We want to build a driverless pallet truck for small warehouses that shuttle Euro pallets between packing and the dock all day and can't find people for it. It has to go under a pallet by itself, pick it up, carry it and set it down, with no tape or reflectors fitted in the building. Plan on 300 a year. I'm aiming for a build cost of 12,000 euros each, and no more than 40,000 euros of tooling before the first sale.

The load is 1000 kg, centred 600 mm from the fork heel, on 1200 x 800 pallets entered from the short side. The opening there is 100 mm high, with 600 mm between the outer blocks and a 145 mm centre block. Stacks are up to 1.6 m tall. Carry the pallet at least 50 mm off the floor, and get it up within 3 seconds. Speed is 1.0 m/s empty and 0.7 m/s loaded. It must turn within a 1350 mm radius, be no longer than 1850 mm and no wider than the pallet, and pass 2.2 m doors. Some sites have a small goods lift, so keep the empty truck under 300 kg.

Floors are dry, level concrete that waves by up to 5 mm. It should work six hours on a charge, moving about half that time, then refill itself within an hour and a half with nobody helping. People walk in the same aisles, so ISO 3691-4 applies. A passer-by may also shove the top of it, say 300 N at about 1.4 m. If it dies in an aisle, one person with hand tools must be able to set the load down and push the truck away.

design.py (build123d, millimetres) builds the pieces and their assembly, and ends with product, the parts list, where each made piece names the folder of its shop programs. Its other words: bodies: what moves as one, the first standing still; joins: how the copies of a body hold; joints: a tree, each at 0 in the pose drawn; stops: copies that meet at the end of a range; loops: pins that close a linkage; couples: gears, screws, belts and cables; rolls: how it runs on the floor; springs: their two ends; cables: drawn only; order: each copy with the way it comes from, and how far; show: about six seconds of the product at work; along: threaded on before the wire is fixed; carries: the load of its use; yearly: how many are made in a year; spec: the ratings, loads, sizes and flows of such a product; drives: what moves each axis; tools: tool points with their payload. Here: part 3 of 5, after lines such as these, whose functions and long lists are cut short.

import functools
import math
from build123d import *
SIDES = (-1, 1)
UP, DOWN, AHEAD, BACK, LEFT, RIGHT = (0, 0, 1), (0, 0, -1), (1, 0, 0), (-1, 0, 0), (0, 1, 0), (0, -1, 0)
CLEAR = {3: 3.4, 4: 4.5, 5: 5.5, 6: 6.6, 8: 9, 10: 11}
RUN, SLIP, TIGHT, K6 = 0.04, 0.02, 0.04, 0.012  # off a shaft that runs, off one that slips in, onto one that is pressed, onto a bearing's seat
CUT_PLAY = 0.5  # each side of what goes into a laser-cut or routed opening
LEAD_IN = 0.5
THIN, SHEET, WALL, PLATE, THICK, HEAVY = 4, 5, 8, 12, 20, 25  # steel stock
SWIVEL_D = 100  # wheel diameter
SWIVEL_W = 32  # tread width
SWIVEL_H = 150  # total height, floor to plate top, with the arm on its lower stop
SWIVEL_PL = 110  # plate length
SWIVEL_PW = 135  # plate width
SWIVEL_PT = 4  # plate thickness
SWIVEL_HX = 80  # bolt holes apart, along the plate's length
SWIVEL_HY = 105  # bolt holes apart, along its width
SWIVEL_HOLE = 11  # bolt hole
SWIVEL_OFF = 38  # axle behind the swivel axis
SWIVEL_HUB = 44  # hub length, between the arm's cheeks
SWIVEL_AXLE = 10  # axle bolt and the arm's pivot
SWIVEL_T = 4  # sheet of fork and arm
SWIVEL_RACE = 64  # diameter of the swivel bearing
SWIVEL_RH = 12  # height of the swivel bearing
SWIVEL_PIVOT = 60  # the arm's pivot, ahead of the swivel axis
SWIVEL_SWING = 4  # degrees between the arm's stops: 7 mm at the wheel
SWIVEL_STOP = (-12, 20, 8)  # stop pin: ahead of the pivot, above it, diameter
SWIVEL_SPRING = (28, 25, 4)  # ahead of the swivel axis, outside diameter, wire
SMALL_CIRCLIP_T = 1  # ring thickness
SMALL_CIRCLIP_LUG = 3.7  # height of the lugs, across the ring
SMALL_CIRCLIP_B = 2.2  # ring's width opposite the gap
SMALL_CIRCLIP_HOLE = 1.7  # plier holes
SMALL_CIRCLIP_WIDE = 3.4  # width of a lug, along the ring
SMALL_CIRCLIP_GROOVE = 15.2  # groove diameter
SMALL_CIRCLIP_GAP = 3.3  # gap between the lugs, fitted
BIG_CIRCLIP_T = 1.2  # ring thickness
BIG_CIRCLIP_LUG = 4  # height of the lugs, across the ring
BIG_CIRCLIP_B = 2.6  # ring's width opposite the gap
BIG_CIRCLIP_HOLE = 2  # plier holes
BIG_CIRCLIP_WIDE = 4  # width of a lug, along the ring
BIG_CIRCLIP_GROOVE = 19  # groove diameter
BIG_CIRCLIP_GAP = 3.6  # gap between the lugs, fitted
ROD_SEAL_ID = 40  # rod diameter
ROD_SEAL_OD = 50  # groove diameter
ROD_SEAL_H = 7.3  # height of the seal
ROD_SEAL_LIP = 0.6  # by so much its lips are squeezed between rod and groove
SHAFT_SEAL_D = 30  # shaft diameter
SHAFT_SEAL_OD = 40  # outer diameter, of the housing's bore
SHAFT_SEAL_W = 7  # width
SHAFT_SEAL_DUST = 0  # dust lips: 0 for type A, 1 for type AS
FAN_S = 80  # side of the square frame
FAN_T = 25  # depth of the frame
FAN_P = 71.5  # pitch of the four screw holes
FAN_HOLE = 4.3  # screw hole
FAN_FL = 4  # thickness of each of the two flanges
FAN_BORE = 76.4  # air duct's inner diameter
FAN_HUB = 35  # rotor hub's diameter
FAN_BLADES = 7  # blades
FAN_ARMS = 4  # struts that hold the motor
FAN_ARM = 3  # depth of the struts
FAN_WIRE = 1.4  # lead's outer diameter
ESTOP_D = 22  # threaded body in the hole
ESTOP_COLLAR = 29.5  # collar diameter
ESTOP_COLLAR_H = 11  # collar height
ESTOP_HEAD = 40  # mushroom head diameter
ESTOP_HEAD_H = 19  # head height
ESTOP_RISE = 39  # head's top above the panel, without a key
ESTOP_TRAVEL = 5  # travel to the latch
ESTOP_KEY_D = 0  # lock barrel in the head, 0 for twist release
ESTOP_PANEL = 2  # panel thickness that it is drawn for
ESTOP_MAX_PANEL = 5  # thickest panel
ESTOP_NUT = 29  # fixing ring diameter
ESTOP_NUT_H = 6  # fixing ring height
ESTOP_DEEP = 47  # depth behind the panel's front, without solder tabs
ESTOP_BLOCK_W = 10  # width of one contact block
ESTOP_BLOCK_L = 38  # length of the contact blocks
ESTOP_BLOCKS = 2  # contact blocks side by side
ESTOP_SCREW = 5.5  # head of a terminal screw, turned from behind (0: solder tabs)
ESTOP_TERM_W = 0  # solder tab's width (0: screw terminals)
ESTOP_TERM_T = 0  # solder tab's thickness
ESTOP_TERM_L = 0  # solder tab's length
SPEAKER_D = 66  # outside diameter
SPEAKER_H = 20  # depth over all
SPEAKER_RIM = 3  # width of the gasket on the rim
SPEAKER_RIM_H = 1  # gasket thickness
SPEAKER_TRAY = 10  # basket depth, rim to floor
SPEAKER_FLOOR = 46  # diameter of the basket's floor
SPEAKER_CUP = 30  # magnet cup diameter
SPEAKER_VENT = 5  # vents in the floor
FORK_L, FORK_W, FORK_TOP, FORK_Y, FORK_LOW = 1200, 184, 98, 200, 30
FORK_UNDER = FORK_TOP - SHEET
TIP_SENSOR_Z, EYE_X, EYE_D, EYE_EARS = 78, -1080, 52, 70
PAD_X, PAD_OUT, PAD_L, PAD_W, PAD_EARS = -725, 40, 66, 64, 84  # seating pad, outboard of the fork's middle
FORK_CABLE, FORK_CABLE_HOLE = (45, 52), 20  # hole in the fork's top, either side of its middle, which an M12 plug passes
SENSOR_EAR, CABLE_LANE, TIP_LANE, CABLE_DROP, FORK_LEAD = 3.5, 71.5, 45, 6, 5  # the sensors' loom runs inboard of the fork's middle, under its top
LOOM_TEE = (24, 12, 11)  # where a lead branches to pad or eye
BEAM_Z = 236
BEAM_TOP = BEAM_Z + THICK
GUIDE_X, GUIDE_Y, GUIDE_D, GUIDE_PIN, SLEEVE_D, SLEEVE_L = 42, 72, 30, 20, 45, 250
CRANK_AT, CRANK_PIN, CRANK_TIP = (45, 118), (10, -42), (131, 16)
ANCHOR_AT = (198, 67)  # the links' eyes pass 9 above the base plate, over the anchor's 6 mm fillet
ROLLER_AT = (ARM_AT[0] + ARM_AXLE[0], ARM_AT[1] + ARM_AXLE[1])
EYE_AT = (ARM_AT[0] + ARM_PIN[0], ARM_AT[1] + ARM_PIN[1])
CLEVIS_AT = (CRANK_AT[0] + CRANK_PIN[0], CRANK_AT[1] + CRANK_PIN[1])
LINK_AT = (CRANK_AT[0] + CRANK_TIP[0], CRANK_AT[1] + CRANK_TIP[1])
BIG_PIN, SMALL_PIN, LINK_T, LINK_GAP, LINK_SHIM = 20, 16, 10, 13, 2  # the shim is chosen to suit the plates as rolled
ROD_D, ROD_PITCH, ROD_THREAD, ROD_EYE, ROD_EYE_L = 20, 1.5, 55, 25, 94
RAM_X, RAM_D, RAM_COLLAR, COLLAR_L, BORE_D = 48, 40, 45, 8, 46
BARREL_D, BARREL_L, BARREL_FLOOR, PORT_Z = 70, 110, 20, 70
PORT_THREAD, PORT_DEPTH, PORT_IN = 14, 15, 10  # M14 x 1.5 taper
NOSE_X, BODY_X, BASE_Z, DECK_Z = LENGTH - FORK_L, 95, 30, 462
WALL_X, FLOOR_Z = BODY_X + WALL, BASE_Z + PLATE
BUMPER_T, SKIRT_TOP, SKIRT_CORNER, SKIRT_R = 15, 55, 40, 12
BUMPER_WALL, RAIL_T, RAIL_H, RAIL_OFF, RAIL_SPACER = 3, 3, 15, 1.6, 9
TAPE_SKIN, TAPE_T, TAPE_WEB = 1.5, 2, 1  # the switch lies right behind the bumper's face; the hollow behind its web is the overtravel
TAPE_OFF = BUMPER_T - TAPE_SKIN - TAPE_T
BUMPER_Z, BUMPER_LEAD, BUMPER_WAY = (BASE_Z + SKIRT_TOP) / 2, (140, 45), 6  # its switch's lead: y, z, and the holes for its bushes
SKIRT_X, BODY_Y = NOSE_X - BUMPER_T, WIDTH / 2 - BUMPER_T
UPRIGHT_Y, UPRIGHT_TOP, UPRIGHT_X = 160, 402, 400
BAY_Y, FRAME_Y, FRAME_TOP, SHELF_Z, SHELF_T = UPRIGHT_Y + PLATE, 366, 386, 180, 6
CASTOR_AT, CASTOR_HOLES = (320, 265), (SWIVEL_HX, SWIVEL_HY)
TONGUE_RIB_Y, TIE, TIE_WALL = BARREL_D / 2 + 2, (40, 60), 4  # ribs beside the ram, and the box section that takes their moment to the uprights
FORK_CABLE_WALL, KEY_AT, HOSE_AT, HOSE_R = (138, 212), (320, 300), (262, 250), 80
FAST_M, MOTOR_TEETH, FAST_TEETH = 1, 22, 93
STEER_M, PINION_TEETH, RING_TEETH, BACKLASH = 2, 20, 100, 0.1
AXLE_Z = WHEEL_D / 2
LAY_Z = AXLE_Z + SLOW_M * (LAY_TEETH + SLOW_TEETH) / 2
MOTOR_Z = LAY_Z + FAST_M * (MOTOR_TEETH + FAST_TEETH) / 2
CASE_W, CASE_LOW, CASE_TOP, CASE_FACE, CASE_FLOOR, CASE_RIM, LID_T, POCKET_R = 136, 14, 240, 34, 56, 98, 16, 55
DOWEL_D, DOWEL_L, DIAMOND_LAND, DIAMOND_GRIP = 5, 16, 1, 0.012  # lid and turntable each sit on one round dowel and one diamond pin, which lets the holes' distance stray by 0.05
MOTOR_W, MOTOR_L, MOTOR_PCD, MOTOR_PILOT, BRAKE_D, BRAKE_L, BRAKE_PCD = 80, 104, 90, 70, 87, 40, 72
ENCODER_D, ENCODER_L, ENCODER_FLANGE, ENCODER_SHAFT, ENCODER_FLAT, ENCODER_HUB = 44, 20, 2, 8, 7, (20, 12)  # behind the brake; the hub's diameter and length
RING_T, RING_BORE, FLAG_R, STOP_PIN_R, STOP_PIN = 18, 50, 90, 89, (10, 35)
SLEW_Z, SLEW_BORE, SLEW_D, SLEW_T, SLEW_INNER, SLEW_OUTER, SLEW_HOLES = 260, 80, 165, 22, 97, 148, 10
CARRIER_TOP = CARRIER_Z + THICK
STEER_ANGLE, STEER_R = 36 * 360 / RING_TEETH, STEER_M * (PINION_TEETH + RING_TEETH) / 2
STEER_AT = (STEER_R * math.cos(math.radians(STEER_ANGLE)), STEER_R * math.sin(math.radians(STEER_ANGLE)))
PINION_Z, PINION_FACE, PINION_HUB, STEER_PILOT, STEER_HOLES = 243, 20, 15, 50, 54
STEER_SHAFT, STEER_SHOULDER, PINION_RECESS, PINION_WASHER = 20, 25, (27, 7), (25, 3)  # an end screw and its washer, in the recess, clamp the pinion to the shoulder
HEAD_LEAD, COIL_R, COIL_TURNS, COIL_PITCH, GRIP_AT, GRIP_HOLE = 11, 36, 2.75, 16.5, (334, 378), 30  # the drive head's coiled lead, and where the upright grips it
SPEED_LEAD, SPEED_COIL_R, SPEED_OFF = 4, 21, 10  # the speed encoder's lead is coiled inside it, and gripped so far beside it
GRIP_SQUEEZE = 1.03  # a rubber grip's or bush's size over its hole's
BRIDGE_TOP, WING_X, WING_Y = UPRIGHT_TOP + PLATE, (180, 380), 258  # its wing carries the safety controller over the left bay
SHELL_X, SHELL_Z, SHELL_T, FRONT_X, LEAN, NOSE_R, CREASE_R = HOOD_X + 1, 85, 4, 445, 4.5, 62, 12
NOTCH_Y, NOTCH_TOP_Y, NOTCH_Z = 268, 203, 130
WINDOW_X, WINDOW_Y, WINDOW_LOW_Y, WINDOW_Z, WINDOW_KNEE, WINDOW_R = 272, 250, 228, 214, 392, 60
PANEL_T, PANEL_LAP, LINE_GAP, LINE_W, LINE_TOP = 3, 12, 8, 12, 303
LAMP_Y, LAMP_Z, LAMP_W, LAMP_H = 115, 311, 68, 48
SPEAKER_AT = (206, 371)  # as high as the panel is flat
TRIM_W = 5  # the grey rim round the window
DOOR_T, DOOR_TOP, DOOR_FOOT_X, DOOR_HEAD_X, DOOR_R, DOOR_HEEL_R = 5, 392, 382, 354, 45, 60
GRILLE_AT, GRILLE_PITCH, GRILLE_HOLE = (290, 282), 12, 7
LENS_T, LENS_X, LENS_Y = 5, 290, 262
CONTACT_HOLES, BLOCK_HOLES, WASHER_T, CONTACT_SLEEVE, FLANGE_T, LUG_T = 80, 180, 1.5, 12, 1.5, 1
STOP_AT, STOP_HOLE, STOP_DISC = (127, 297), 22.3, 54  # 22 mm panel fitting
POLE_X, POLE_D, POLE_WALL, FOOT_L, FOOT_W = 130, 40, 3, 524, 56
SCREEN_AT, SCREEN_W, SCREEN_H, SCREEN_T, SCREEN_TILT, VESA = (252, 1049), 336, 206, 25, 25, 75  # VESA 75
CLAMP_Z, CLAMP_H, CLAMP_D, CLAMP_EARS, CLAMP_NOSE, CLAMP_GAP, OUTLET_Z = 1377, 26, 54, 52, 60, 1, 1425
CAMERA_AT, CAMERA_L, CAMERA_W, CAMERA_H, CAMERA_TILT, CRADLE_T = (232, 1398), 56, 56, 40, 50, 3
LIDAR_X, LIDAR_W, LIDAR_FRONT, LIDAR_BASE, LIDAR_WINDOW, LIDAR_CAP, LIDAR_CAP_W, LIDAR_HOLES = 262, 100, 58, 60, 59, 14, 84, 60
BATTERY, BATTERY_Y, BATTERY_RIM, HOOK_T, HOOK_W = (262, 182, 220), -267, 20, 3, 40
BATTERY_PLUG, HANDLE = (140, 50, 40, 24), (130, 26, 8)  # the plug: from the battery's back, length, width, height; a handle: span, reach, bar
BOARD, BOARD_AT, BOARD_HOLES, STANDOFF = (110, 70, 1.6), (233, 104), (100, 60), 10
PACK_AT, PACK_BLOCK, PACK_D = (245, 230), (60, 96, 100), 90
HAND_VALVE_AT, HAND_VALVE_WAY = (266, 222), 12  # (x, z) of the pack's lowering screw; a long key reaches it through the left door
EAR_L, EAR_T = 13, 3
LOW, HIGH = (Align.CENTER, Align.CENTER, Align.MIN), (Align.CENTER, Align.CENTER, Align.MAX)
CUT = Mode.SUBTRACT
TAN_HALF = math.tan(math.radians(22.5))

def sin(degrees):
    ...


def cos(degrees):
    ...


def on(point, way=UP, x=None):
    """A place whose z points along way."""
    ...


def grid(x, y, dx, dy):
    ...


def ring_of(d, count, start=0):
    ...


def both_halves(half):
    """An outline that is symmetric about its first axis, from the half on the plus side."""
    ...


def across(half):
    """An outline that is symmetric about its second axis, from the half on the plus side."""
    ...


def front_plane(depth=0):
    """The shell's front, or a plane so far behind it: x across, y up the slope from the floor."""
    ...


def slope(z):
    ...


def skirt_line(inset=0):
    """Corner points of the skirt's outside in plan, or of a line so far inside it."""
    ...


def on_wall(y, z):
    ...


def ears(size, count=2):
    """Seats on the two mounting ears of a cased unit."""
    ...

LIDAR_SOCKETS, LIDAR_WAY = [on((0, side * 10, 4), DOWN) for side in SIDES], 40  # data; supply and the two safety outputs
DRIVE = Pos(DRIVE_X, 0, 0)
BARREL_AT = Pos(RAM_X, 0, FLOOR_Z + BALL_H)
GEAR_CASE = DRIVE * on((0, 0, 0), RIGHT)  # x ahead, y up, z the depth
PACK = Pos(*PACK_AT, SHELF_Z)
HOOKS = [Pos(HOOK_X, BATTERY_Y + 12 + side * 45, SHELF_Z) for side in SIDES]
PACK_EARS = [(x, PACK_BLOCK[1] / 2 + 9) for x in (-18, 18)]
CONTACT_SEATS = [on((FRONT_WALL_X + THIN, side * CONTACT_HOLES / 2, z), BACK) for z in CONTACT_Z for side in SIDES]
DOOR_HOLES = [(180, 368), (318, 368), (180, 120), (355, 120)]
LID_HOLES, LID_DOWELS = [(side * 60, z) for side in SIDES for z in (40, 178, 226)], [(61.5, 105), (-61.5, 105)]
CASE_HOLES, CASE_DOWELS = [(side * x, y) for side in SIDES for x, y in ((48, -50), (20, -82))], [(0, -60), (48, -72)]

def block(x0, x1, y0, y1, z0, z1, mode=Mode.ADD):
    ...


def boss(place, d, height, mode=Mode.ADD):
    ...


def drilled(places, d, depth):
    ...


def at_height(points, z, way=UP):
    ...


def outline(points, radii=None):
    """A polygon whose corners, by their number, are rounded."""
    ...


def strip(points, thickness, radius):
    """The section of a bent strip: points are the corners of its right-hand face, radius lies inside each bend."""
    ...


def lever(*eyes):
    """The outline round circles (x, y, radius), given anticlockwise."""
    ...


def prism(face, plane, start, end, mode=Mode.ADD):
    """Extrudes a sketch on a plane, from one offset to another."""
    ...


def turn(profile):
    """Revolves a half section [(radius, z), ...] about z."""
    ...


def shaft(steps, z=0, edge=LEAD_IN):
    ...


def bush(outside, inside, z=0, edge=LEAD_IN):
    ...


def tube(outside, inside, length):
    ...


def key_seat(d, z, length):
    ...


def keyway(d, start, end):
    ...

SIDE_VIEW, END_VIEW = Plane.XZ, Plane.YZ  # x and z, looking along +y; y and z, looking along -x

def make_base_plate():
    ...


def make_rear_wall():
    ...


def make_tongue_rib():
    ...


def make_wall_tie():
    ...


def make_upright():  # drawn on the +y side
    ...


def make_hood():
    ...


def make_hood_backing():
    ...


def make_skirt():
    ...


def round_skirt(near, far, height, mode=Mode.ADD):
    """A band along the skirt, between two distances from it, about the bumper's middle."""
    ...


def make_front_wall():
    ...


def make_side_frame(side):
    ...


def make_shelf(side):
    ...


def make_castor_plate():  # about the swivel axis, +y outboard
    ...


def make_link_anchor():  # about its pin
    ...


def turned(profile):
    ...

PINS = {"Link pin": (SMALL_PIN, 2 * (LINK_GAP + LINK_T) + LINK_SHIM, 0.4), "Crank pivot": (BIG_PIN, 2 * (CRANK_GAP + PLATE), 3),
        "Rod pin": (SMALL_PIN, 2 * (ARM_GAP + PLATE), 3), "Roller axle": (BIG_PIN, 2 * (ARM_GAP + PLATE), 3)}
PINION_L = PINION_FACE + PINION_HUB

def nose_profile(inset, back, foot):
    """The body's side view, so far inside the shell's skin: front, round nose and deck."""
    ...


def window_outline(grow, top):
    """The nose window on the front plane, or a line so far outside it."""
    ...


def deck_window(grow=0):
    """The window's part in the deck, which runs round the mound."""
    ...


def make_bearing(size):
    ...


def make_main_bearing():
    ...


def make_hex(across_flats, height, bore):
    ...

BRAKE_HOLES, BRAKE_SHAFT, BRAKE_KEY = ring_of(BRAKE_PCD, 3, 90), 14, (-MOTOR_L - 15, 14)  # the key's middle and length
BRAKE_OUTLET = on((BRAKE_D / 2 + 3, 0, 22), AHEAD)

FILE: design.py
def make_brake_body():
    with BuildPart() as brake:
        turn([(13, 0), (BRAKE_D / 2, 0), (BRAKE_D / 2, 6), (BRAKE_D / 2 - 3, 6), (BRAKE_D / 2 - 3, 12), (BRAKE_D / 2, 12), (BRAKE_D / 2, BRAKE_L), (13, BRAKE_L),
              (13, 12.1), (30.5, 12.1), (30.5, 5.9), (13, 5.9)])
        boss(BRAKE_OUTLET * Pos(0, 0, -5), 10, 5)
        drilled(at_height(BRAKE_HOLES, BRAKE_L), 4.3, BRAKE_L)
    return brake.part


def make_brake_disc():
    with BuildPart() as disc:
        turn(bush([(60, 12), (24, 24)], [(BRAKE_SHAFT, 24)], 6, 0))
        keyway(BRAKE_SHAFT, 6, 24)
    return disc.part


ENCODER_OUTLET = on((-ENCODER_D / 2 - 3, 0, ENCODER_L / 2), BACK)


def make_speed_encoder():  # the brake's screws clamp its flange
    with BuildPart() as encoder:
        turn(shaft([(BRAKE_D - 3, ENCODER_FLANGE), (ENCODER_D, ENCODER_L)]))
        boss(ENCODER_OUTLET * Pos(0, 0, -5), 8, 5)
        boss(Pos(), ENCODER_SHAFT + 2, ENCODER_L - 4, CUT)
        boss(Pos(0, 0, ENCODER_FLANGE - 0.1), ENCODER_HUB[0] + 0.2, ENCODER_HUB[1] + 0.2, CUT)
        drilled(at_height(BRAKE_HOLES, ENCODER_FLANGE), CLEAR[4], ENCODER_FLANGE)
    return encoder.part


def make_encoder_hub():  # the shaft's flat drives it
    with BuildPart() as hub:
        tube(ENCODER_HUB[0], ENCODER_SHAFT, ENCODER_HUB[1])
        block(ENCODER_FLAT - ENCODER_SHAFT / 2, ENCODER_SHAFT / 2, -ENCODER_SHAFT / 2, ENCODER_SHAFT / 2, 0, ENCODER_HUB[1])
    return hub.part


def make_slew_outer():
    with BuildPart() as ring:
        turn([(62.1, 0), (SLEW_D / 2, 0), (SLEW_D / 2, SLEW_T), (62.1, SLEW_T), (62.1, 16), (67.1, 11), (62.1, 6)])
        drilled(at_height(ring_of(SLEW_OUTER, SLEW_HOLES), SLEW_T), 5, SLEW_T)
    return ring.part

def make_slew_inner():
    with BuildPart() as ring:
        turn([(SLEW_BORE / 2, 0), (62, 0), (62, 6), (67, 11), (62, 16), (62, SLEW_T), (SLEW_BORE / 2, SLEW_T)])
        drilled(at_height(ring_of(SLEW_INNER, SLEW_HOLES), SLEW_T), CLEAR[5], SLEW_T)
        drilled(at_height(ring_of(SLEW_INNER, SLEW_HOLES), SLEW_T), 9.5, 6)
    return ring.part


def make_steering_motor():  # 60 mm servo on an angle gearbox
    with BuildPart() as motor:
        with BuildSketch():
            RectangleRounded(STEER_HOLES + 13, STEER_HOLES + 13, 6)
        extrude(amount=8)
        drilled(at_height(grid(0, 0, STEER_HOLES, STEER_HOLES), 8), CLEAR[5], 8)
        boss(Pos(0, 0, -THICK), STEER_PILOT - RUN, THICK)
        boss(Pos(), 62, 72)
        boss(on((0, 0, 44), RIGHT), 42, 42)
        prism(outline(across([(30, 14), (30, 74)]), dict.fromkeys(range(4), 7)), SIDE_VIEW, 42, 150)
        boss(on((0, -150, 44), RIGHT), 24, 8)  # plug
        drilled([on((0, 0, -THICK), DOWN)], STEER_SHOULDER + 0.2, 40)
        drilled([Pos(0, 0, 20)], 30.2, 10)
    return motor.part


STEER_END = PINION_Z + PINION_RECESS[1] + 0.5  # short of the washer, so that the screw clamps the pinion
STEER_KEY_Z = STEER_END + 13.5


def make_steering_output():
    with BuildPart() as output:
        turn(shaft([(STEER_SHAFT - SLIP, PINION_Z + PINION_L), (STEER_SHOULDER, CARRIER_TOP + 10.1), (30, CARRIER_TOP + 19.9)], STEER_END))
        key_seat(STEER_SHAFT, STEER_KEY_Z, 25)
        drilled([on((0, 0, STEER_END), DOWN)], 6, 16)
    return output.part


PACK_STUDS = [Pos(80, 24, PACK_BLOCK[2] + 30), Pos(120, 0, PACK_BLOCK[2] + 4)]  # plus, on the start solenoid; minus
PACK_PORT = on((HOSE_AT[0] - PACK_AT[0], -PACK_BLOCK[1] / 2, HOSE_AT[1] - SHELF_Z), RIGHT)


def make_power_pack():  # tank, valve block and motor in a row
    length, width, height = PACK_BLOCK
    with BuildPart() as pack:
        Box(*PACK_BLOCK, align=LOW)
        block(-length / 2, length / 2, 0, width / 2 + 17, 0, 6)
        drilled(at_height(PACK_EARS, 6), CLEAR[6], 6)
        boss(on((-length / 2, 0, height / 2), BACK), PACK_D, 104)
        boss(on((length / 2, 0, height / 2), AHEAD), PACK_D, 112)
        boss(Pos(-length / 2 - 70, 12, height / 2), 24, 56)  # filler and breather
        boss(Pos(0, 24, height), 30, 20)  # lowering solenoid
        boss(on((48, 24, height + 6), AHEAD), 36, 48)  # start solenoid, on the motor
        valve = on((HAND_VALVE_AT[0] - PACK_AT[0], width / 2, HAND_VALVE_AT[1] - SHELF_Z), LEFT)  # hand lowering screw, with its hexagon socket
        boss(valve, 12, 4)
        prism(outline(ring_of(4 / cos(30), 6)), Plane(valve), 0, 4, CUT)
        for mouth in PACK_STUDS:
            boss(mouth * Pos(0, 0, -18), 12, 18)
        drilled([PACK_PORT], PORT_THREAD, PORT_DEPTH)
    return pack.part


def make_hose_elbow():
    with BuildPart() as elbow:
        add(Pos(0, 0, 2) * make_hex(19, 38, 6))
        boss(Pos(0, 0, -PORT_IN), PORT_THREAD, PORT_IN + 40)
        boss(on((0, 0, 31), AHEAD), 13, 22)
        drilled([on((0, 0, -PORT_IN), DOWN)], 6, PORT_IN + 34)
        drilled([on((22, 0, 31), AHEAD)], 6, 22)
    return elbow.part


def make_battery():
    length, width, height = BATTERY
    with BuildPart() as battery:
        block(0, length, -width / 2, width / 2, 0, height)
        fillet(battery.edges().filter_by(Axis.Z), 8)
        block(length - 10, length + 14, -width / 2 + 30, width / 2 - 10, 0, BATTERY_RIM + HOOK_T)  # the rim, with a seat for each hook
        for hook in HOOKS:
            y = hook.position.Y - BATTERY_Y
            block(length, length + 14, y - HOOK_W / 2 - 0.3, y + HOOK_W / 2 + 0.3, BATTERY_RIM, BATTERY_RIM + HOOK_T, CUT)
        x, plug_l, plug_w, plug_h = BATTERY_PLUG
        block(x, x + plug_l, width / 2 - plug_w - 4, width / 2 - 4, height, height + plug_h)  # its plug: power behind, charge ahead, the BMS's bus on top
        span, reach, bar = HANDLE
        for place in (Pos(length / 2, 0, height), on((length, 0, height / 2), AHEAD)):  # one to carry it by, one to draw it out
            prism(strip(across([(span / 2, 0), (span / 2, reach + bar)]), bar, 6), Plane(place * Rot(90, 0, 0)), -10, 10)
    return battery.part


def make_cased(size, mouths, count=2, knob=0):
    """A boxed unit with mounting ears and sockets; a knob stands out of its back, through the wall."""
    with BuildPart() as unit:
        Box(*size, align=LOW)
        fillet(unit.edges().filter_by(Axis.Z), 3)
        Box(size[0] + 2 * EAR_L, size[1] - 8, EAR_T, align=LOW)
        drilled(ears(size, count), CLEAR[4], EAR_T)
        for mouth in mouths:
            boss(mouth * Pos(0, 0, -8), 13, 8)
        if knob:
            boss(on((0, 0, 0), DOWN), knob, WALL + 4)
            Box(6, knob - 2, WALL + 22, align=HIGH)
    return unit.part


def make_key_switch():
    with BuildPart() as switch:
        turn(shaft([(22, 0), (28, 10)], -42))
        block(-1.2, 1.2, -11, 11, 10, 32)
    return switch.part


def make_nose_lamp():
    with BuildPart() as lamp:
        block(-LAMP_W / 2 - 6, LAMP_W / 2 + 6, -LAMP_H / 2 - 6, LAMP_H / 2 + 6, -12, 0)
        with BuildSketch():
            RectangleRounded(LAMP_W - 2 * CUT_PLAY, LAMP_H - 2 * CUT_PLAY, 4)
        extrude(amount=PANEL_T + 0.5)
    return lamp.part


def make_led_strip(length):
    with BuildPart() as led:
        Box(length, 7, 2, align=HIGH)
    return led.part


def make_bumper():
    height, face = SKIRT_TOP - BASE_Z, RAIL_OFF + RAIL_T
    with BuildPart() as bumper:
        round_skirt(0, BUMPER_T, height)
        chamfer([e for e in bumper.edges() if abs(e.center().Z - BUMPER_Z) > 1 and any(e.distance_to(Vector(p[0], p[1], e.center().Z)) < 3 for p in skirt_line(-BUMPER_T)[1:-1])], 2)
        round_skirt(0, RAIL_OFF, RAIL_SPACER + 1, CUT)  # between its lips
        round_skirt(RAIL_OFF, face, RAIL_H, CUT)
        round_skirt(face, TAPE_OFF - TAPE_WEB, height - 2 * BUMPER_WALL, CUT)
        round_skirt(TAPE_OFF, TAPE_OFF + TAPE_T, RAIL_H, CUT)
        drilled([on((SKIRT_X + TAPE_OFF, *BUMPER_LEAD), AHEAD)], 5, TAPE_WEB)
    return bumper.part


def make_bumper_switch():
    with BuildPart() as tape:
        round_skirt(TAPE_OFF, TAPE_OFF + TAPE_T, RAIL_H)
    return tape.part


def make_window_trim():
    def skin(inset):
        with BuildPart(mode=Mode.PRIVATE) as sheet:
            prism(strip(nose_profile(1, WINDOW_X - PANEL_LAP, NOTCH_Z)[1:], SHELL_T - 1, NOSE_R - SHELL_T), SIDE_VIEW, -WINDOW_Y, WINDOW_Y)
            prism(window_outline(-inset, 2 * DECK_Z), front_plane(), -NOSE_X, 1, Mode.INTERSECT)
            prism(deck_window(-inset), Plane.XY, 0, DECK_Z, Mode.INTERSECT)
        return sheet.part

    with BuildPart() as trim:
        add(skin(CUT_PLAY))
        add(skin(CUT_PLAY + TRIM_W), mode=CUT)
    return trim.part


def lidar_line(grow, back):
    half, front = LIDAR_W / 2 + grow, LIDAR_FRONT + grow
    corner = 20 + grow * (1 - TAN_HALF)
    return both_halves([(back, half), (front - corner, half), (front, half - corner)])


def make_lidar_body():
    top = LIDAR_BASE + LIDAR_WINDOW
    with BuildPart() as lidar:
        prism(outline(lidar_line(0, -52), dict.fromkeys(range(1, 5), 10)), Plane.XY, 0, LIDAR_BASE)
        prism(outline([(LIDAR_FRONT, LIDAR_BASE - 26), (LIDAR_FRONT, LIDAR_BASE), (LIDAR_FRONT - 18, LIDAR_BASE)]), SIDE_VIEW, -LIDAR_W, LIDAR_W, CUT)
        boss(Pos(0, 0, LIDAR_BASE), 50, LIDAR_WINDOW)
        with BuildSketch(Plane.XY.offset(top)) as cap:  # square, with cut corners and a bevel above and below
            Rectangle(LIDAR_CAP_W, LIDAR_CAP_W)
            chamfer(cap.vertices(), 12)
        extrude(amount=LIDAR_CAP)
        chamfer([e for e in lidar.edges().filter_by(GeomType.LINE) if round(e.center().Z) in (top, top + LIDAR_CAP)], 5)
        drilled(at_height(grid(0, 0, LIDAR_HOLES, LIDAR_HOLES), 0, DOWN), 5, 12)
        drilled([mouth * Pos(0, 0, 4) for mouth in LIDAR_SOCKETS], 16, 4)
        block(LIDAR_FRONT - 1, LIDAR_FRONT, 14, 30, 25, 31, CUT)  # window of its status lamp
    return lidar.part


def make_lidar_window():
    return turned([(25, LIDAR_BASE), (39, LIDAR_BASE), (33, LIDAR_BASE + LIDAR_WINDOW), (25, LIDAR_BASE + LIDAR_WINDOW)])


def make_lidar_light():
    with BuildPart() as band:
        prism(strip(lidar_line(3, 18), 3, 10), Plane.XY, 5, 22)
    return band.part


CAMERA_SOCKET = on((0, -CAMERA_H / 2 - 4, -2), RIGHT)  # M12, for a plug with two leads: data; supply and the two safety outputs


def make_camera():
    with BuildPart() as camera:
        Box(CAMERA_W, CAMERA_H, CAMERA_L)
        fillet(camera.edges().filter_by(Axis.X), 6)
        drilled([Pos(x, 0, CAMERA_L / 2) for x in (-17, 0, 17)], 11, 1.5)  # two eyes and the projector
        boss(CAMERA_SOCKET * Pos(0, 0, -4), 12, 4)
        drilled([on((side * CAMERA_W / 2, 0, 0), (side, 0, 0)) for side in SIDES], 5, 10)
    return camera.part


def make_screen():
    with BuildPart() as screen:
        with BuildSketch():
            RectangleRounded(SCREEN_W, SCREEN_H, 4)
        extrude(amount=SCREEN_T)
        block(12 - SCREEN_W / 2, SCREEN_W / 2 - 12, 14 - SCREEN_H / 2, SCREEN_H / 2 - 14, SCREEN_T - 0.6, SCREEN_T, CUT)  # the glass
        drilled(at_height(grid(0, 0, VESA, VESA), 0, DOWN), 4, 9)
        drilled([on((0, 0, 0), DOWN)], 16, 4)  # socket
    return screen.part


EYE_HOLES = [(-EYE_EARS / 2 * cos(60), side * EYE_EARS / 2 * sin(60)) for side in SIDES]
PAD_HOLES = [(end * PAD_EARS / 2, 0) for end in SIDES]


def make_pallet_eye():  # from the fork's underside
    with BuildPart() as eye:
        prism(lever((0, 0, EYE_D / 2 + 3), (*EYE_HOLES[1], 6), (*EYE_HOLES[0], 6)), Plane.XY, -SENSOR_EAR, 0)
        boss(Pos(0, 0, -14), EYE_D - 2 * CUT_PLAY, 14 + SHEET)
        drilled(at_height(EYE_HOLES, 0), CLEAR[4], SENSOR_EAR)
    return eye.part


def make_seating_pad():  # from the fork's underside
    with BuildPart() as pad:
        block(-PAD_EARS / 2 - 6, PAD_EARS / 2 + 6, -12, 12, -SENSOR_EAR, 0)
        with BuildSketch(Plane.XY.offset(-10)):
            RectangleRounded(PAD_L - 2 * CUT_PLAY, PAD_W - 2 * CUT_PLAY, 4)
        extrude(amount=10 + SHEET)
        drilled(at_height(PAD_HOLES, 0), CLEAR[4], SENSOR_EAR)
    return pad.part


def make_cable_clip():  # from the fork's underside
    with BuildPart() as clip:
        Box(16, 16, 2, align=HIGH)
        Box(6, FORK_LEAD + 3, CABLE_DROP + 4, align=HIGH)
        drilled([on((3, 0, -CABLE_DROP), AHEAD)], FORK_LEAD + 0.4, 6)
        block(-3, 3, -2, 2, -CABLE_DROP - 4, -CABLE_DROP, CUT)  # the loom snaps in
    return clip.part


def make_loom_tee():  # from the fork's underside
    with BuildPart() as tee:
        Box(*LOOM_TEE, align=HIGH)
        fillet(tee.edges().filter_by(Axis.Z), 1.5)
    return tee.part


def make_edge_trim():  # about the top edge of an upright
    with BuildPart() as trim:
        block(-25, 25, -PLATE / 2 - 2, PLATE / 2 + 2, -12, 2)
        fillet(trim.edges().filter_by(Axis.X).group_by(Axis.Z)[-1], 2)
        Box(50, PLATE, 12, align=HIGH, mode=CUT)
    return trim.part


def make_plug(d, cap, shank, bore=0):
    """A tube end plug, or with a bore a grommet; its cap stands above z = 0."""
    return turned([(bore / 2, -shank), (d / 2 - LEAD_IN, -shank), (d / 2 + TIGHT, LEAD_IN - shank), (d / 2 + TIGHT, 0), (cap / 2, 0), (cap / 2, 1.5), (cap / 2 - 1.5, 3), (bore / 2, 3)])


def make_grip(hole):
    """A clamping grommet for the drive head's two leads."""
    with BuildPart() as grip:
        add(make_plug(hole * GRIP_SQUEEZE, hole + 6, PLATE, HEAD_LEAD + 0.2))
        drilled([Pos(0, SPEED_OFF, 3)], SPEED_LEAD + 0.2, PLATE + 3)
    return grip.part


# Units from the catalogue
def make_swivel_plate():
    with BuildPart() as plate:
        with Locations((0, 0, -SWIVEL_PT / 2)):
            Box(SWIVEL_PL, SWIVEL_PW, SWIVEL_PT)
        fillet(plate.edges().filter_by(Axis.Z), 2.5 * SWIVEL_PT)
        with GridLocations(SWIVEL_HX, SWIVEL_HY, 2, 2):
            Hole(SWIVEL_HOLE / 2)
        with Locations((0, 0, -SWIVEL_PT)):  # upper ball race
            Cone(0.36 * SWIVEL_RACE, 0.46 * SWIVEL_RACE, 0.45 * SWIVEL_RH, rotation=(180, 0, 0), align=(Align.CENTER, Align.CENTER, Align.MIN))
        floor = SWIVEL_PT + SWIVEL_RH + SWIVEL_T
        Cylinder(SWIVEL_AXLE / 2 + 1, floor + 0.2, align=HIGH)  # king pin, riveted under the fork
        with Locations((0, 0, -floor - 0.2)):
            Cone(0.8 * SWIVEL_AXLE + 1, 0.6 * SWIVEL_AXLE, 0.3 * SWIVEL_AXLE, rotation=(180, 0, 0), align=(Align.CENTER, Align.CENTER, Align.MIN))
        Cylinder(0.8 * SWIVEL_AXLE, SWIVEL_PT, mode=Mode.SUBTRACT)  # the pin's head lies sunk in the plate
    return plate.part


SWIVEL_AXLE_Z, SWIVEL_CROWN = SWIVEL_D / 2 - SWIVEL_H, -SWIVEL_PT - SWIVEL_RH
SWIVEL_SEAT = Pos(SWIVEL_SPRING[0], 0, SWIVEL_AXLE_Z - 8)
SWIVEL_SPRING_L = SWIVEL_CROWN - SWIVEL_T - SWIVEL_SEAT.position.Z


def make_swivel_fork():
    top, inside = SWIVEL_CROWN, SWIVEL_HUB + 2 * SWIVEL_T + 1
    with BuildPart() as fork:
        with BuildSketch(Plane.YZ):  # bent sheet: a crown and two legs
            with Locations((0, top - SWIVEL_H)):
                RectangleRounded(inside + 2 * SWIVEL_T, 2 * SWIVEL_H, 2 * SWIVEL_T)
                RectangleRounded(inside, 2 * SWIVEL_H - 2 * SWIVEL_T, SWIVEL_T, mode=Mode.SUBTRACT)
        extrude(amount=2 * SWIVEL_D, both=True)
        back, front, knee = -SWIVEL_RACE / 2, SWIVEL_PIVOT + 13, top - SWIVEL_RH
        points = [(back, top), (back, knee), (SWIVEL_PIVOT - 10, SWIVEL_AXLE_Z - 13), (front, SWIVEL_AXLE_Z - 13), (front, SWIVEL_AXLE_Z + 20), (44, knee), (44, top)]
        prism(outline(points, {2: 10, 3: 10}), SIDE_VIEW, -SWIVEL_D, SWIVEL_D, Mode.INTERSECT)
        with Locations((0, 0, top)):  # lower ball race
            Cone(0.42 * SWIVEL_RACE, 0.4 * SWIVEL_RACE, 0.5 * SWIVEL_RH, align=LOW)
            Cylinder(SWIVEL_AXLE / 2 + 1.1, 3 * SWIVEL_RH, mode=Mode.SUBTRACT)
        for x, z, d in ((0, 0, SWIVEL_AXLE), SWIVEL_STOP):  # the arm's pivot and its stop pin
            boss(on((SWIVEL_PIVOT + x, inside / 2, SWIVEL_AXLE_Z + z), RIGHT), d, inside)
    return fork.part


def make_swivel_arm():
    x, z, d = SWIVEL_STOP
    half = SWIVEL_HUB / 2
    stop = Vector(x, z).rotate(Axis.Z, SWIVEL_SWING / 2)  # the pin lies at one side of its hole, and swings to the other
    cheek = lever((-SWIVEL_OFF, SWIVEL_AXLE_Z, 12), (SWIVEL_PIVOT, SWIVEL_AXLE_Z, 12), (SWIVEL_PIVOT + x, SWIVEL_AXLE_Z + z, 10))
    with BuildPart() as arm:
        for side in SIDES:
            prism(cheek, SIDE_VIEW, side * half, side * (half + SWIVEL_T))
            add(on((-SWIVEL_OFF, side * (half + SWIVEL_T), SWIVEL_AXLE_Z), (0, side, 0)) * make_hex(1.6 * SWIVEL_AXLE, 6.5, 1))  # bolt head and nut
        with Locations(SWIVEL_SEAT):
            Box(SWIVEL_SPRING[1], SWIVEL_HUB, SWIVEL_T, align=HIGH)
            Cylinder(SWIVEL_SPRING[1] / 2 - SWIVEL_SPRING[2] - 0.5, 6, align=LOW)
        boss(on((-SWIVEL_OFF, half + 12, SWIVEL_AXLE_Z), RIGHT), SWIVEL_AXLE, 2 * half + 24)
        drilled([on((SWIVEL_PIVOT, SWIVEL_W, SWIVEL_AXLE_Z), LEFT)], SWIVEL_AXLE + 0.1, 2 * SWIVEL_W)
        drilled([on((SWIVEL_PIVOT + stop.X, SWIVEL_W, SWIVEL_AXLE_Z + stop.Y), LEFT)], d + 2 * (stop - Vector(x, z)).length, 2 * SWIVEL_W)
    return arm.part


def make_swivel_wheel():
    with BuildPart() as wheel:
        with Locations(Location((-SWIVEL_OFF, 0, SWIVEL_D / 2 - SWIVEL_H), (90, 0, 0))):
            Cylinder(SWIVEL_D / 2, SWIVEL_W)
        fillet(wheel.edges().filter_by(GeomType.CIRCLE), 0.16 * SWIVEL_W)
        for side in (-1, 1):
            with Locations(Location((-SWIVEL_OFF, side * SWIVEL_W / 2, SWIVEL_D / 2 - SWIVEL_H), (90, 0, 0))):
                Cylinder(0.38 * SWIVEL_D, 0.06 * SWIVEL_W, mode=Mode.SUBTRACT)  # the rim lies in from the tread
                Cylinder(0.33 * SWIVEL_D, 0.6 * SWIVEL_W, mode=Mode.SUBTRACT)
        with Locations(Location((-SWIVEL_OFF, 0, SWIVEL_D / 2 - SWIVEL_H), (90, 0, 0))):
            Cylinder(0.9 * SWIVEL_AXLE + 2, SWIVEL_HUB - 0.4)
            Cylinder(SWIVEL_AXLE / 2 + 0.1, 2 * SWIVEL_HUB, mode=Mode.SUBTRACT)
    return wheel.part


def make_small_circlip_ring():
    inner = SMALL_CIRCLIP_GROOVE / 2  # it sits on the groove's floor
    across = SMALL_CIRCLIP_GAP / 2 + SMALL_CIRCLIP_WIDE / 2  # from the middle to a plier hole
    with BuildPart() as ring:
        with BuildSketch() as flat:
            with Locations((0, 0.2 * SMALL_CIRCLIP_B)):
                Circle(inner + 0.8 * SMALL_CIRCLIP_B)  # off centre: the ring thins towards its lugs
            with Locations((-across, -0.6 * inner), (across, -0.6 * inner)):
                Rectangle(SMALL_CIRCLIP_WIDE, inner + SMALL_CIRCLIP_LUG, align=(Align.CENTER, Align.MAX))
            Circle(inner + SMALL_CIRCLIP_LUG, mode=Mode.INTERSECT)
            Circle(inner, mode=Mode.SUBTRACT)
            Rectangle(SMALL_CIRCLIP_GAP, inner + 2 * SMALL_CIRCLIP_LUG, align=(Align.CENTER, Align.MAX), mode=Mode.SUBTRACT)
            fillet(flat.vertices(), 0.15 * SMALL_CIRCLIP_B)
            down = math.sqrt((inner + SMALL_CIRCLIP_LUG - SMALL_CIRCLIP_HOLE) ** 2 - across**2)
            with Locations((-across, -down), (across, -down)):
                Circle(SMALL_CIRCLIP_HOLE / 2, mode=Mode.SUBTRACT)  # for the pliers
        extrude(amount=SMALL_CIRCLIP_T)
    return ring.part


def make_big_circlip_ring():
    inner = BIG_CIRCLIP_GROOVE / 2  # it sits on the groove's floor
    across = BIG_CIRCLIP_GAP / 2 + BIG_CIRCLIP_WIDE / 2  # from the middle to a plier hole
    with BuildPart() as ring:
        with BuildSketch() as flat:
            with Locations((0, 0.2 * BIG_CIRCLIP_B)):
                Circle(inner + 0.8 * BIG_CIRCLIP_B)  # off centre: the ring thins towards its lugs
            with Locations((-across, -0.6 * inner), (across, -0.6 * inner)):
                Rectangle(BIG_CIRCLIP_WIDE, inner + BIG_CIRCLIP_LUG, align=(Align.CENTER, Align.MAX))
            Circle(inner + BIG_CIRCLIP_LUG, mode=Mode.INTERSECT)
            Circle(inner, mode=Mode.SUBTRACT)
            Rectangle(BIG_CIRCLIP_GAP, inner + 2 * BIG_CIRCLIP_LUG, align=(Align.CENTER, Align.MAX), mode=Mode.SUBTRACT)
            fillet(flat.vertices(), 0.15 * BIG_CIRCLIP_B)
            down = math.sqrt((inner + BIG_CIRCLIP_LUG - BIG_CIRCLIP_HOLE) ** 2 - across**2)
            with Locations((-across, -down), (across, -down)):
                Circle(BIG_CIRCLIP_HOLE / 2, mode=Mode.SUBTRACT)  # for the pliers
        extrude(amount=BIG_CIRCLIP_T)
    return ring.part


def make_rod_seal_seal():
    r, w = ROD_SEAL_ID / 2, (ROD_SEAL_OD - ROD_SEAL_ID) / 2
    m = r + w / 2
    with BuildPart() as seal:
        with BuildSketch(Plane.XZ):
            with BuildLine():  # heel, outer lip, the open U, inner lip; the flanks stand back behind the lips
                Polyline((m, 0.55 * ROD_SEAL_H), (m - 0.2 * w, ROD_SEAL_H), (r + 0.12 * w, ROD_SEAL_H), (r - ROD_SEAL_LIP, 0.82 * ROD_SEAL_H), (r + 0.05 * w, 0.4 * ROD_SEAL_H), (r + 0.02 * w, 0.06 * ROD_SEAL_H), (r + 0.07 * w, 0),
                         (r + 0.93 * w, 0), (r + 0.98 * w, 0.06 * ROD_SEAL_H), (r + 0.95 * w, 0.4 * ROD_SEAL_H), (r + w, 0.82 * ROD_SEAL_H), (r + 0.88 * w, ROD_SEAL_H), (m + 0.2 * w, ROD_SEAL_H), (m, 0.55 * ROD_SEAL_H))
            make_face()
            fillet(vertices().sort_by(lambda v: abs(v.X - m) + abs(v.Z - 0.55 * ROD_SEAL_H))[0], 0.1 * w)
        revolve(axis=Axis.Z)
    return seal.part


def make_shaft_seal_seal():
    r, h, w = SHAFT_SEAL_D / 2, (SHAFT_SEAL_OD - SHAFT_SEAL_D) / 2, SHAFT_SEAL_W  # h is the room between shaft and housing
    ring = [(0.93, 0), (1, 0.1), (1, 0.9), (0.93, 1), (0.76, 1), (0.72, 0.95), (0.72, 0.28)]
    # the lip touches the shaft at 0.72 of the width: steep (45 deg) on the oil side, shallow (25 deg) on the air side
    lip = [(0.3, 0.28), (0.25, 0.42), (0.3, 0.56), (0.3, 0.76), (0.36, 0.8), (0.36, 0.88), (0.3, 0.95), (0.23, 0.95), (0, 0.72), (0.205, 0.28), (0.22, 0)]
    with BuildPart() as seal:
        with BuildSketch(Plane.XZ):
            with BuildLine():
                Polyline(*[(r + a * h, b * w) for a, b in ring], *[(r + a * w, b * w) for a, b in lip], close=True)
            make_face()
            with Locations((r + 0.34 * w, 0.66 * w)):
                Circle(0.07 * w)  # the garter spring, in its groove, a little to the air side of the edge
            if SHAFT_SEAL_DUST:
                with BuildLine():
                    Polyline(*[(r + a * w, b * w) for a, b in [(0.25, 0.02), (0.25, 0.2), (0, 0.1), (0, 0.04)]], close=True)
                make_face()
        revolve(axis=Axis.Z)
    return seal.part


def make_fan_frame():
    with BuildPart() as frame:
        with BuildSketch(Plane.XY, Plane.XY.offset(FAN_T - FAN_FL)):
            RectangleRounded(FAN_S, FAN_S, (FAN_S - FAN_P) * 0.42)
        extrude(amount=FAN_FL)
        with Locations((0, 0, FAN_T / 2)):
            Cylinder(FAN_S / 2 - 0.2, FAN_T)
            Cylinder(FAN_BORE / 2, FAN_T, mode=Mode.SUBTRACT)
        with Locations((0, 0, FAN_ARM / 2)):
            Cylinder(FAN_HUB / 2, FAN_ARM)  # motor's base, with the circuit board inside
        reach = (FAN_BORE + 1 - FAN_HUB) / 2 + 1
        for k in range(FAN_ARMS):
            with Locations(Location((0, 0, 0), (0, 0, 360 / FAN_ARMS * k - 90)) * Location((FAN_HUB / 2 - 1 + reach / 2, 0, FAN_ARM / 2))):
                Box(reach, 2 * FAN_WIRE + 1.4, FAN_ARM)
        with Locations(*[(x, y, FAN_T / 2) for x in (-FAN_P / 2, FAN_P / 2) for y in (-FAN_P / 2, FAN_P / 2)]):
            Cylinder(FAN_HOLE / 2, FAN_T, mode=Mode.SUBTRACT)
        with Locations((0, -FAN_HUB / 2 + 1 - FAN_S / 2, FAN_WIRE / 2)):
            Box(2 * FAN_WIRE + 0.1, FAN_S, FAN_WIRE + 0.1, mode=Mode.SUBTRACT)  # the leads' channel, out through the flange
    return frame.part


def make_fan_rotor():
    low, high = FAN_ARM + 0.4, FAN_T - 0.5
    tall, tip = high - low - 0.8, FAN_BORE / 2 - 0.012 * FAN_S - 0.1
    with BuildPart() as blade:
        for r, lean in ((FAN_HUB / 2 - 0.6, 48), (tip + 2, 28)):
            c, s = math.cos(math.radians(lean)), math.sin(math.radians(lean))
            half = tall / s / 2 * 0.94
            with BuildSketch(Plane((r, 0, (low + high) / 2), (0, c, s), (1, 0, 0))):
                with BuildLine():
                    ThreePointArc((-half, 0), (0, half * 0.14 + 0.5 + FAN_S / 150), (half, 0))
                    ThreePointArc((half, 0), (0, half * 0.14), (-half, 0))
                make_face()
        loft()
        with Locations((0, 0, (low + high) / 2)):
            Cylinder(tip, high - low, mode=Mode.INTERSECT)
    with BuildPart() as rotor:
        with Locations((0, 0, (low + high) / 2)):
            Cylinder(FAN_HUB / 2, high - low)
        fillet(rotor.edges().group_by(Axis.Z)[-1], FAN_HUB * 0.04)
        for k in range(FAN_BLADES):
            add(blade.part.rotate(Axis.Z, 360 / FAN_BLADES * k))
    return rotor.part


def make_fan_leads():
    start, end = -FAN_HUB / 2 + 0.9, -FAN_S / 2 - 12
    with BuildPart() as leads:
        with Locations(*[Location((x, (start + end) / 2, FAN_WIRE / 2), (90, 0, 0)) for x in (-FAN_WIRE / 2, FAN_WIRE / 2)]):
            Cylinder(FAN_WIRE / 2 - 0.02, start - end)
    return leads.part


def make_estop_body():
    with BuildPart() as body:
        Cylinder(ESTOP_COLLAR / 2, ESTOP_COLLAR_H, align=(Align.CENTER, Align.CENTER, Align.MIN))
        fillet(body.edges().group_by(Axis.Z)[-1], 1.2)
        Cylinder(ESTOP_D / 2, ESTOP_MAX_PANEL + ESTOP_NUT_H + 2, rotation=(180, 0, 0), align=(Align.CENTER, Align.CENTER, Align.MIN))
        with Locations((0, 0, ESTOP_COLLAR_H)):
            Cylinder(0.41 * ESTOP_D + 0.15, 2 * ESTOP_TRAVEL + 2, mode=Mode.SUBTRACT)  # the head's stem slides here
    return body.part


def make_estop_head():
    with BuildPart() as head:
        with Locations((0, 0, ESTOP_RISE - ESTOP_HEAD_H / 2)):
            Cylinder(ESTOP_HEAD / 2, ESTOP_HEAD_H)
        fillet(head.edges().group_by(Axis.Z)[-1], 0.5 * ESTOP_HEAD_H)
        fillet(head.edges().group_by(Axis.Z)[0], 1.5)
        with Locations((0, 0, ESTOP_COLLAR_H - 0.8)):
            Cylinder(0.41 * ESTOP_D, ESTOP_RISE - ESTOP_COLLAR_H - 2, align=(Align.CENTER, Align.CENTER, Align.MIN))
        if ESTOP_KEY_D:
            with Locations((0, 0, ESTOP_RISE - 1)):
                Cylinder(ESTOP_KEY_D / 2, 5, align=(Align.CENTER, Align.CENTER, Align.MIN))
            with Locations((0, 0, ESTOP_RISE + 4)):
                Box(2, 0.55 * ESTOP_KEY_D, 6, mode=Mode.SUBTRACT)  # keyway
        else:
            with BuildSketch(Plane.XY.offset(ESTOP_RISE)):  # arrows that show the way to turn
                for a in (0, 120, 240):
                    SlotArc(CenterArc((0, 0), 0.19 * ESTOP_HEAD, a, 60), 0.035 * ESTOP_HEAD)
                    with Locations(Location((0.19 * ESTOP_HEAD * math.cos(math.radians(a)), 0.19 * ESTOP_HEAD * math.sin(math.radians(a)), 0), (0, 0, a + 30))):
                        RegularPolygon(0.07 * ESTOP_HEAD, 3)
            extrude(amount=-0.7, mode=Mode.SUBTRACT)
    return head.part


def make_estop_nut():
    with BuildPart() as nut:
        with Locations((0, 0, -ESTOP_PANEL - ESTOP_NUT_H / 2)):
            Cylinder(ESTOP_NUT / 2, ESTOP_NUT_H)
            with PolarLocations(ESTOP_NUT / 2, 12):
                Cylinder(0.05 * ESTOP_NUT, ESTOP_NUT_H, mode=Mode.SUBTRACT)
            Cylinder(ESTOP_D / 2, ESTOP_NUT_H, mode=Mode.SUBTRACT)
    return nut.part


def make_estop_contacts():
    top = -ESTOP_MAX_PANEL - ESTOP_NUT_H - 2
    with BuildPart() as contacts:
        with Locations((0, 0, top - 3)):
            Box(ESTOP_COLLAR, ESTOP_COLLAR, 6)  # coupling on the body's end
        fillet(contacts.edges().filter_by(Axis.Z), 2)
        with Locations((0, 0, (top - 6 - ESTOP_DEEP) / 2)):
            with GridLocations(ESTOP_BLOCK_W, 0, ESTOP_BLOCKS, 1):
                Box(ESTOP_BLOCK_W - 0.3, ESTOP_BLOCK_L, ESTOP_DEEP + top - 6)
        if ESTOP_SCREW:
            with GridLocations(ESTOP_BLOCK_W, ESTOP_BLOCK_L, ESTOP_BLOCKS, 2):
                with Locations((0, 0, 8 - ESTOP_DEEP)):
                    Box(4.5, 12, 4.5, mode=Mode.SUBTRACT)  # the wire goes in at the block's end
            with GridLocations(ESTOP_BLOCK_W, ESTOP_BLOCK_L - 10, ESTOP_BLOCKS, 2):
                with Locations((0, 0, -ESTOP_DEEP)):
                    Cylinder(ESTOP_SCREW / 2 + 0.5, 6, mode=Mode.SUBTRACT)
                with Locations((0, 0, 2.2 - ESTOP_DEEP)):
                    Cylinder(ESTOP_SCREW / 2, 2.4)  # terminal screw, sunk
                with Locations((0, 0, 1 - ESTOP_DEEP)):
                    Box(ESTOP_SCREW, 1, 1.6, mode=Mode.SUBTRACT)
        else:
            with Locations((0, 0, -ESTOP_DEEP - ESTOP_TERM_L / 2)):
                with GridLocations(ESTOP_BLOCK_W, ESTOP_BLOCK_L - 1.6 * ESTOP_TERM_W, ESTOP_BLOCKS, 2):
                    Box(ESTOP_TERM_W, ESTOP_TERM_T, ESTOP_TERM_L)
    return contacts.part


def make_speaker_basket():
    a, b, g = SPEAKER_D / 2 - SPEAKER_RIM - 0.8, SPEAKER_FLOOR / 2, -SPEAKER_RIM_H
    with BuildPart() as basket:
        with BuildSketch(Plane.XZ):  # 0.5 mm sheet, pressed to a tray with a flat rim
            with BuildLine():
                Polyline((0, -SPEAKER_TRAY), (b, -SPEAKER_TRAY), (a, g), (SPEAKER_D / 2, g), (SPEAKER_D / 2, g - 0.5), (a + 0.5, g - 0.5), (b + 0.4, -SPEAKER_TRAY - 0.5), (0, -SPEAKER_TRAY - 0.5), close=True)
            make_face()
        revolve(axis=Axis.Z)
        with PolarLocations((SPEAKER_CUP + SPEAKER_FLOOR) / 4, 6):
            Cylinder(SPEAKER_VENT / 2, 100, mode=Mode.SUBTRACT)
        with Locations((0, 0, -SPEAKER_H)):
            Cylinder(SPEAKER_CUP / 2, SPEAKER_H - SPEAKER_TRAY, align=(Align.CENTER, Align.CENTER, Align.MIN))  # the magnet in its cup
        fillet(basket.edges().group_by(Axis.Z)[0], 0.5)
    return basket.part


def make_speaker_cone():
    a, g, c = SPEAKER_D / 2 - SPEAKER_RIM, -SPEAKER_RIM_H, SPEAKER_CUP * 0.36
    roll, low = 0.07 * SPEAKER_D, -SPEAKER_TRAY + 0.6
    with BuildPart() as cone:
        with BuildSketch(Plane.XZ):  # rim, roll, cone and dome: one curve drawn twice, 0.25 mm apart
            with BuildLine():
                for up in (0, 0.25):
                    Line((a - 0.02, g + up), (a - 0.8, g + up))
                    ThreePointArc((a - 0.8, g + up), (a - 0.8 - roll / 2, g + up + 0.1 * roll), (a - 0.8 - roll, g + up))
                    Line((a - 0.8 - roll, g + up), (c, low + up))
                    ThreePointArc((c, low + up), (c / 2, low + up + 0.19 * c), (0, low + up + 0.25 * c))
                Line((a - 0.02, g), (a - 0.02, g + 0.25))
                Line((0, low + 0.25 * c), (0, low + 0.25 * c + 0.25))
            make_face()
        revolve(axis=Axis.Z)
    return cone.part


def make_speaker_gasket():
    with BuildPart() as gasket:
        Cylinder(SPEAKER_D / 2, SPEAKER_RIM_H, align=(Align.CENTER, Align.CENTER, Align.MAX))
        Cylinder(SPEAKER_D / 2 - SPEAKER_RIM, SPEAKER_RIM_H, align=(Align.CENTER, Align.CENTER, Align.MAX), mode=Mode.SUBTRACT)
    return gasket.part


def make_speaker_terminals():
    wide = (SPEAKER_FLOOR - SPEAKER_CUP) / 2 - 0.6
    with BuildPart() as terminals:
        with Locations((0, -(SPEAKER_FLOOR + SPEAKER_CUP) / 4, -SPEAKER_TRAY - 0.5)):
            Box(SPEAKER_CUP * 0.38, wide, 0.6, align=(Align.CENTER, Align.CENTER, Align.MAX))
        with Locations((-SPEAKER_CUP * 0.1, -(SPEAKER_FLOOR + SPEAKER_CUP) / 4, -SPEAKER_TRAY - 1.1), (SPEAKER_CUP * 0.1, -(SPEAKER_FLOOR + SPEAKER_CUP) / 4, -SPEAKER_TRAY - 1.1)):
            Cylinder(min(wide, SPEAKER_CUP * 0.2) * 0.4, 0.2, align=(Align.CENTER, Align.CENTER, Align.MAX))  # solder
    return terminals.part


# Places of the copies; lists run through the right side (-y) first
def flat(at, offsets=(0,), sides=SIDES):
    """Levers and plates that stand in each fork, so far to either side of its middle."""
    return [on((at[0], side * FORK_Y + offset, at[1]), RIGHT) for side in sides for offset in offsets]


def pinned(at, start, outward=True):
    """Places on a pin's axis in each fork, so far from its middle, z along the pin."""
    way = 1 if outward else -1
    return [on((at[0], side * (FORK_Y + way * start), at[1]), (0, way * side, 0)) for side in SIDES]


def pair(distance):
    return (-distance, distance)


def bushed(at, reach, length):
    """A bush or ring in each end of a hub that reaches so far from the fork's middle."""
    return [place * Pos(0, 0, z) for place in flat(at) for z in (-reach, reach - length)]

def clipped(places, pin):
    return [place * Pos(0, 0, sum(PINS[pin][1:]) + 0.05) for place in places]


def copies(piece, places):
    return [place * piece for place in places]


FORKS = [Pos(0, side * FORK_Y, 0) for side in SIDES]
GUIDES = [Pos(GUIDE_X, side * GUIDE_Y, FLOOR_Z) for side in SIDES]
TURNS = (180, 0)
LINK_PINS = (pinned(CLEVIS_AT, -PINS["Link pin"][1] / 2) + pinned(LINK_AT, -LINK_GAP - LINK_T)
             + pinned(ANCHOR_AT, -LINK_GAP - LINK_T, outward=False))  # the anchors' pins go in and out through the side frames
CRANK_PIVOTS = pinned(CRANK_AT, -PINS["Crank pivot"][1] / 2, outward=False)
ROD_PINS = pinned(EYE_AT, -PINS["Rod pin"][1] / 2, outward=False)
ROLLER_AXLES = pinned(ROLLER_AT, -PINS["Roller axle"][1] / 2, outward=False)
ROD_STARTS = [on((EYE_AT[0] + ROD_EYE / 2, side * FORK_Y, EYE_AT[1]), AHEAD) for side in SIDES]
PALLET_EYES = [place * Pos(EYE_X, 0, FORK_UNDER) for place in FORKS]
SEATING_PADS = [Pos(PAD_X, side * (FORK_Y + PAD_OUT), FORK_UNDER) for side in SIDES]
SENSOR_SEATS = [place * on((x, y, -SENSOR_EAR), DOWN) for places, holes in ((PALLET_EYES, EYE_HOLES), (SEATING_PADS, PAD_HOLES)) for place in places for x, y in holes]
TIP_SENSORS = [place * on((-FORK_L, 0, TIP_SENSOR_Z), AHEAD) for place in FORKS]
CABLE_CLIPS = [Pos(x, side * (FORK_Y - inboard), FORK_UNDER) for side in SIDES for x, inboard in (*((x, CABLE_LANE) for x in (-60, -260, -460, -690)), (EYE_X + 55, TIP_LANE))]
LOOM_TEES = [Pos(x, side * (FORK_Y - inboard), FORK_UNDER) for side in SIDES for x, inboard in ((PAD_X, CABLE_LANE), (EYE_X, TIP_LANE))]
GUIDE_FEET = [place * on((0, 0, -PLATE), DOWN) for place in GUIDES]
GLAND_AT = BARREL_AT * Pos(0, 0, BARREL_L)
BALLS = [Pos(RAM_X, 0, FLOOR_Z), on((RAM_X, 0, BEAM_Z), DOWN)]
RAM_PADS = [on((RAM_X, 0, BASE_Z), DOWN), Pos(RAM_X, 0, BEAM_TOP)]
PORTS = [BARREL_AT * on((BARREL_D / 2, 0, PORT_Z), AHEAD), PACK * PACK_PORT]
HOSE_ENDS = [(port * Pos(0, 0, 31)).position for port in PORTS]
HOSE_CORNER = Vector(HOSE_ENDS[0].X, HOSE_ENDS[1].Y, (HOSE_ENDS[0].Z + HOSE_ENDS[1].Z) / 2)
ELBOWS = [Plane(port.position, x_dir=HOSE_CORNER - end, z_dir=port.z_axis.direction).location for port, end in zip(PORTS, HOSE_ENDS)]  # both point at the hose's one bend
CASTORS = [Pos(CASTOR_AT[0], side * CASTOR_AT[1], SWIVEL_H) for side in SIDES]
AXLE, LAY = (GEAR_CASE * Pos(0, z) * Rot(0, 0, 90) for z in (AXLE_Z, LAY_Z))
MOTOR = GEAR_CASE * Pos(0, MOTOR_Z, CASE_FACE)
ROTOR = MOTOR * Rot(0, 0, 90 + 180 / MOTOR_TEETH)
BRAKE = MOTOR * on((0, 0, -MOTOR_L), DOWN, BACK)
ENCODER = BRAKE * Pos(0, 0, BRAKE_L)
DOWELLED = [(GEAR_CASE * Pos(0, 0, CASE_RIM - DOWEL_L / 2), *LID_DOWELS), (DRIVE * Pos(0, 0, CASE_TOP - DOWEL_L / 2), *CASE_DOWELS)]
DOWELS = [face * Pos(*first) for face, first, _ in DOWELLED]
DIAMOND_PINS = [face * on(second, UP, Vector(first) - Vector(second)) for face, first, second in DOWELLED]  # pressed in with the relief toward the round dowel
PINION = DRIVE * Pos(*STEER_AT, 0) * Rot(0, 0, STEER_ANGLE + 180 / PINION_TEETH)
PINION_END = PINION * on((0, 0, PINION_Z + PINION_RECESS[1]), DOWN)
HEAD_GRIP, UPRIGHT_GRIP = DRIVE * Pos(0, 0, SLEW_Z + 4), on((GRIP_AT[0], BAY_Y, GRIP_AT[1]), LEFT, DOWN)
STEERING_MOTOR = DRIVE * Pos(*STEER_AT, CARRIER_TOP)
ZERO_SWITCH = DRIVE * Pos(0, FLAG_R + 2, SLEW_Z + 3.5)
IO_BOARD = Pos(*BOARD_AT, BRIDGE_TOP + STANDOFF)
LUGS = [seat * Pos(0, 0, FLANGE_T) * Rot(0, 0, 180) for seat in CONTACT_SEATS[::2]]
CONTACT_WASHERS = [seat * Pos(0, 0, FLANGE_T + LUG_T * (seat.position.Y < 0)) for seat in CONTACT_SEATS]
STOPS = [Pos(STOP_AT[0], side * STOP_AT[1], DECK_Z + 1) for side in SIDES]
BEHIND_PANEL = front_plane(SHELL_T + PANEL_T).location
NOSE_LAMPS = [BEHIND_PANEL * Pos(side * LAMP_Y, slope(LAMP_Z)) for side in SIDES]
SPEAKER = BEHIND_PANEL * Pos(SPEAKER_AT[0], slope(SPEAKER_AT[1]))
LINE_LED = front_plane(SHELL_T).location * Pos(0, slope(WINDOW_Z) - LINE_GAP - LINE_W + 4)
LENS_CORNER = [sum(v) / 2 for v in zip(*skirt_line(THIN + LENS_T)[3:5])]
CORNER_LEDS = [on((LENS_CORNER[0], side * LENS_CORNER[1], (SKIRT_TOP + SHELL_Z) / 2), (1, side, 0), (-1, side, 0)) for side in SIDES]
FAN = on((GRILLE_AT[0], FRAME_Y, GRILLE_AT[1]), RIGHT)
CLAMP = Pos(POLE_X, 0, CLAMP_Z)
BATTERY_AT = Pos(WALL_X, BATTERY_Y, SHELF_Z)
FORK_GROMMETS = ([Pos(FORK_CABLE[0], side * (FORK_Y - FORK_CABLE[1]), FORK_TOP) for side in SIDES]
                 + [on_wall(side * FORK_CABLE_WALL[0], FORK_CABLE_WALL[1]) for side in SIDES])
DOOR_SEATS = [on((x, side * (FRAME_Y + THIN + DOOR_T), z), (0, side, 0)) for side in SIDES for x, z in DOOR_HOLES]

if __name__ == "__main__":
    roller_inner, roller_outer = make_bearing(6204)
    lay_inner, lay_outer = make_bearing(6002)
    main_inner, main_outer = make_main_bearing()
    lid_inner, lid_outer = make_bearing(6004)
    assembly = Compound(children=[
        Pos() * make_base_plate(),  # Base plate-1
        Pos() * make_rear_wall(),  # Rear wall-1
        *copies(make_upright(), [Pos(0, -UPRIGHT_Y - BAY_Y, 0), Pos()]),  # Upright
        Pos() * make_front_wall(),  # Front wall-1
        Pos() * make_skirt(),  # Skirt-1
        Pos() * make_hood(),  # Hood-1
        Pos() * make_hood_backing(),  # Hood backing-1
        Pos() * make_side_frame(-1),  # Right side frame-1
        Pos() * make_side_frame(1),  # Left side frame-1
        Pos() * make_shelf(-1),  # Battery shelf-1
        Pos() * make_shelf(1),  # Pump shelf-1
        *copies(make_castor_plate(), [place * Rot(0, 0, angle) for place, angle in zip(CASTORS, TURNS)]),  # Castor plate
        *copies(make_tongue_rib(), [on((0, y, 0), RIGHT) for y in pair(TONGUE_RIB_Y + WALL / 2)]),  # Tongue rib
        on((WALL_X + TIE[0] / 2, 0, FLOOR_Z + TIE[1] / 2), RIGHT) * make_wall_tie(),  # Wall tie-1
        *copies(make_link_anchor(), flat(ANCHOR_AT)),  # Link anchor
        *copies(make_swivel_plate(), CASTORS),  # Castor top
        *copies(make_swivel_fork(), CASTORS),  # Castor fork
        *copies(make_swivel_arm(), CASTORS),  # Castor arm
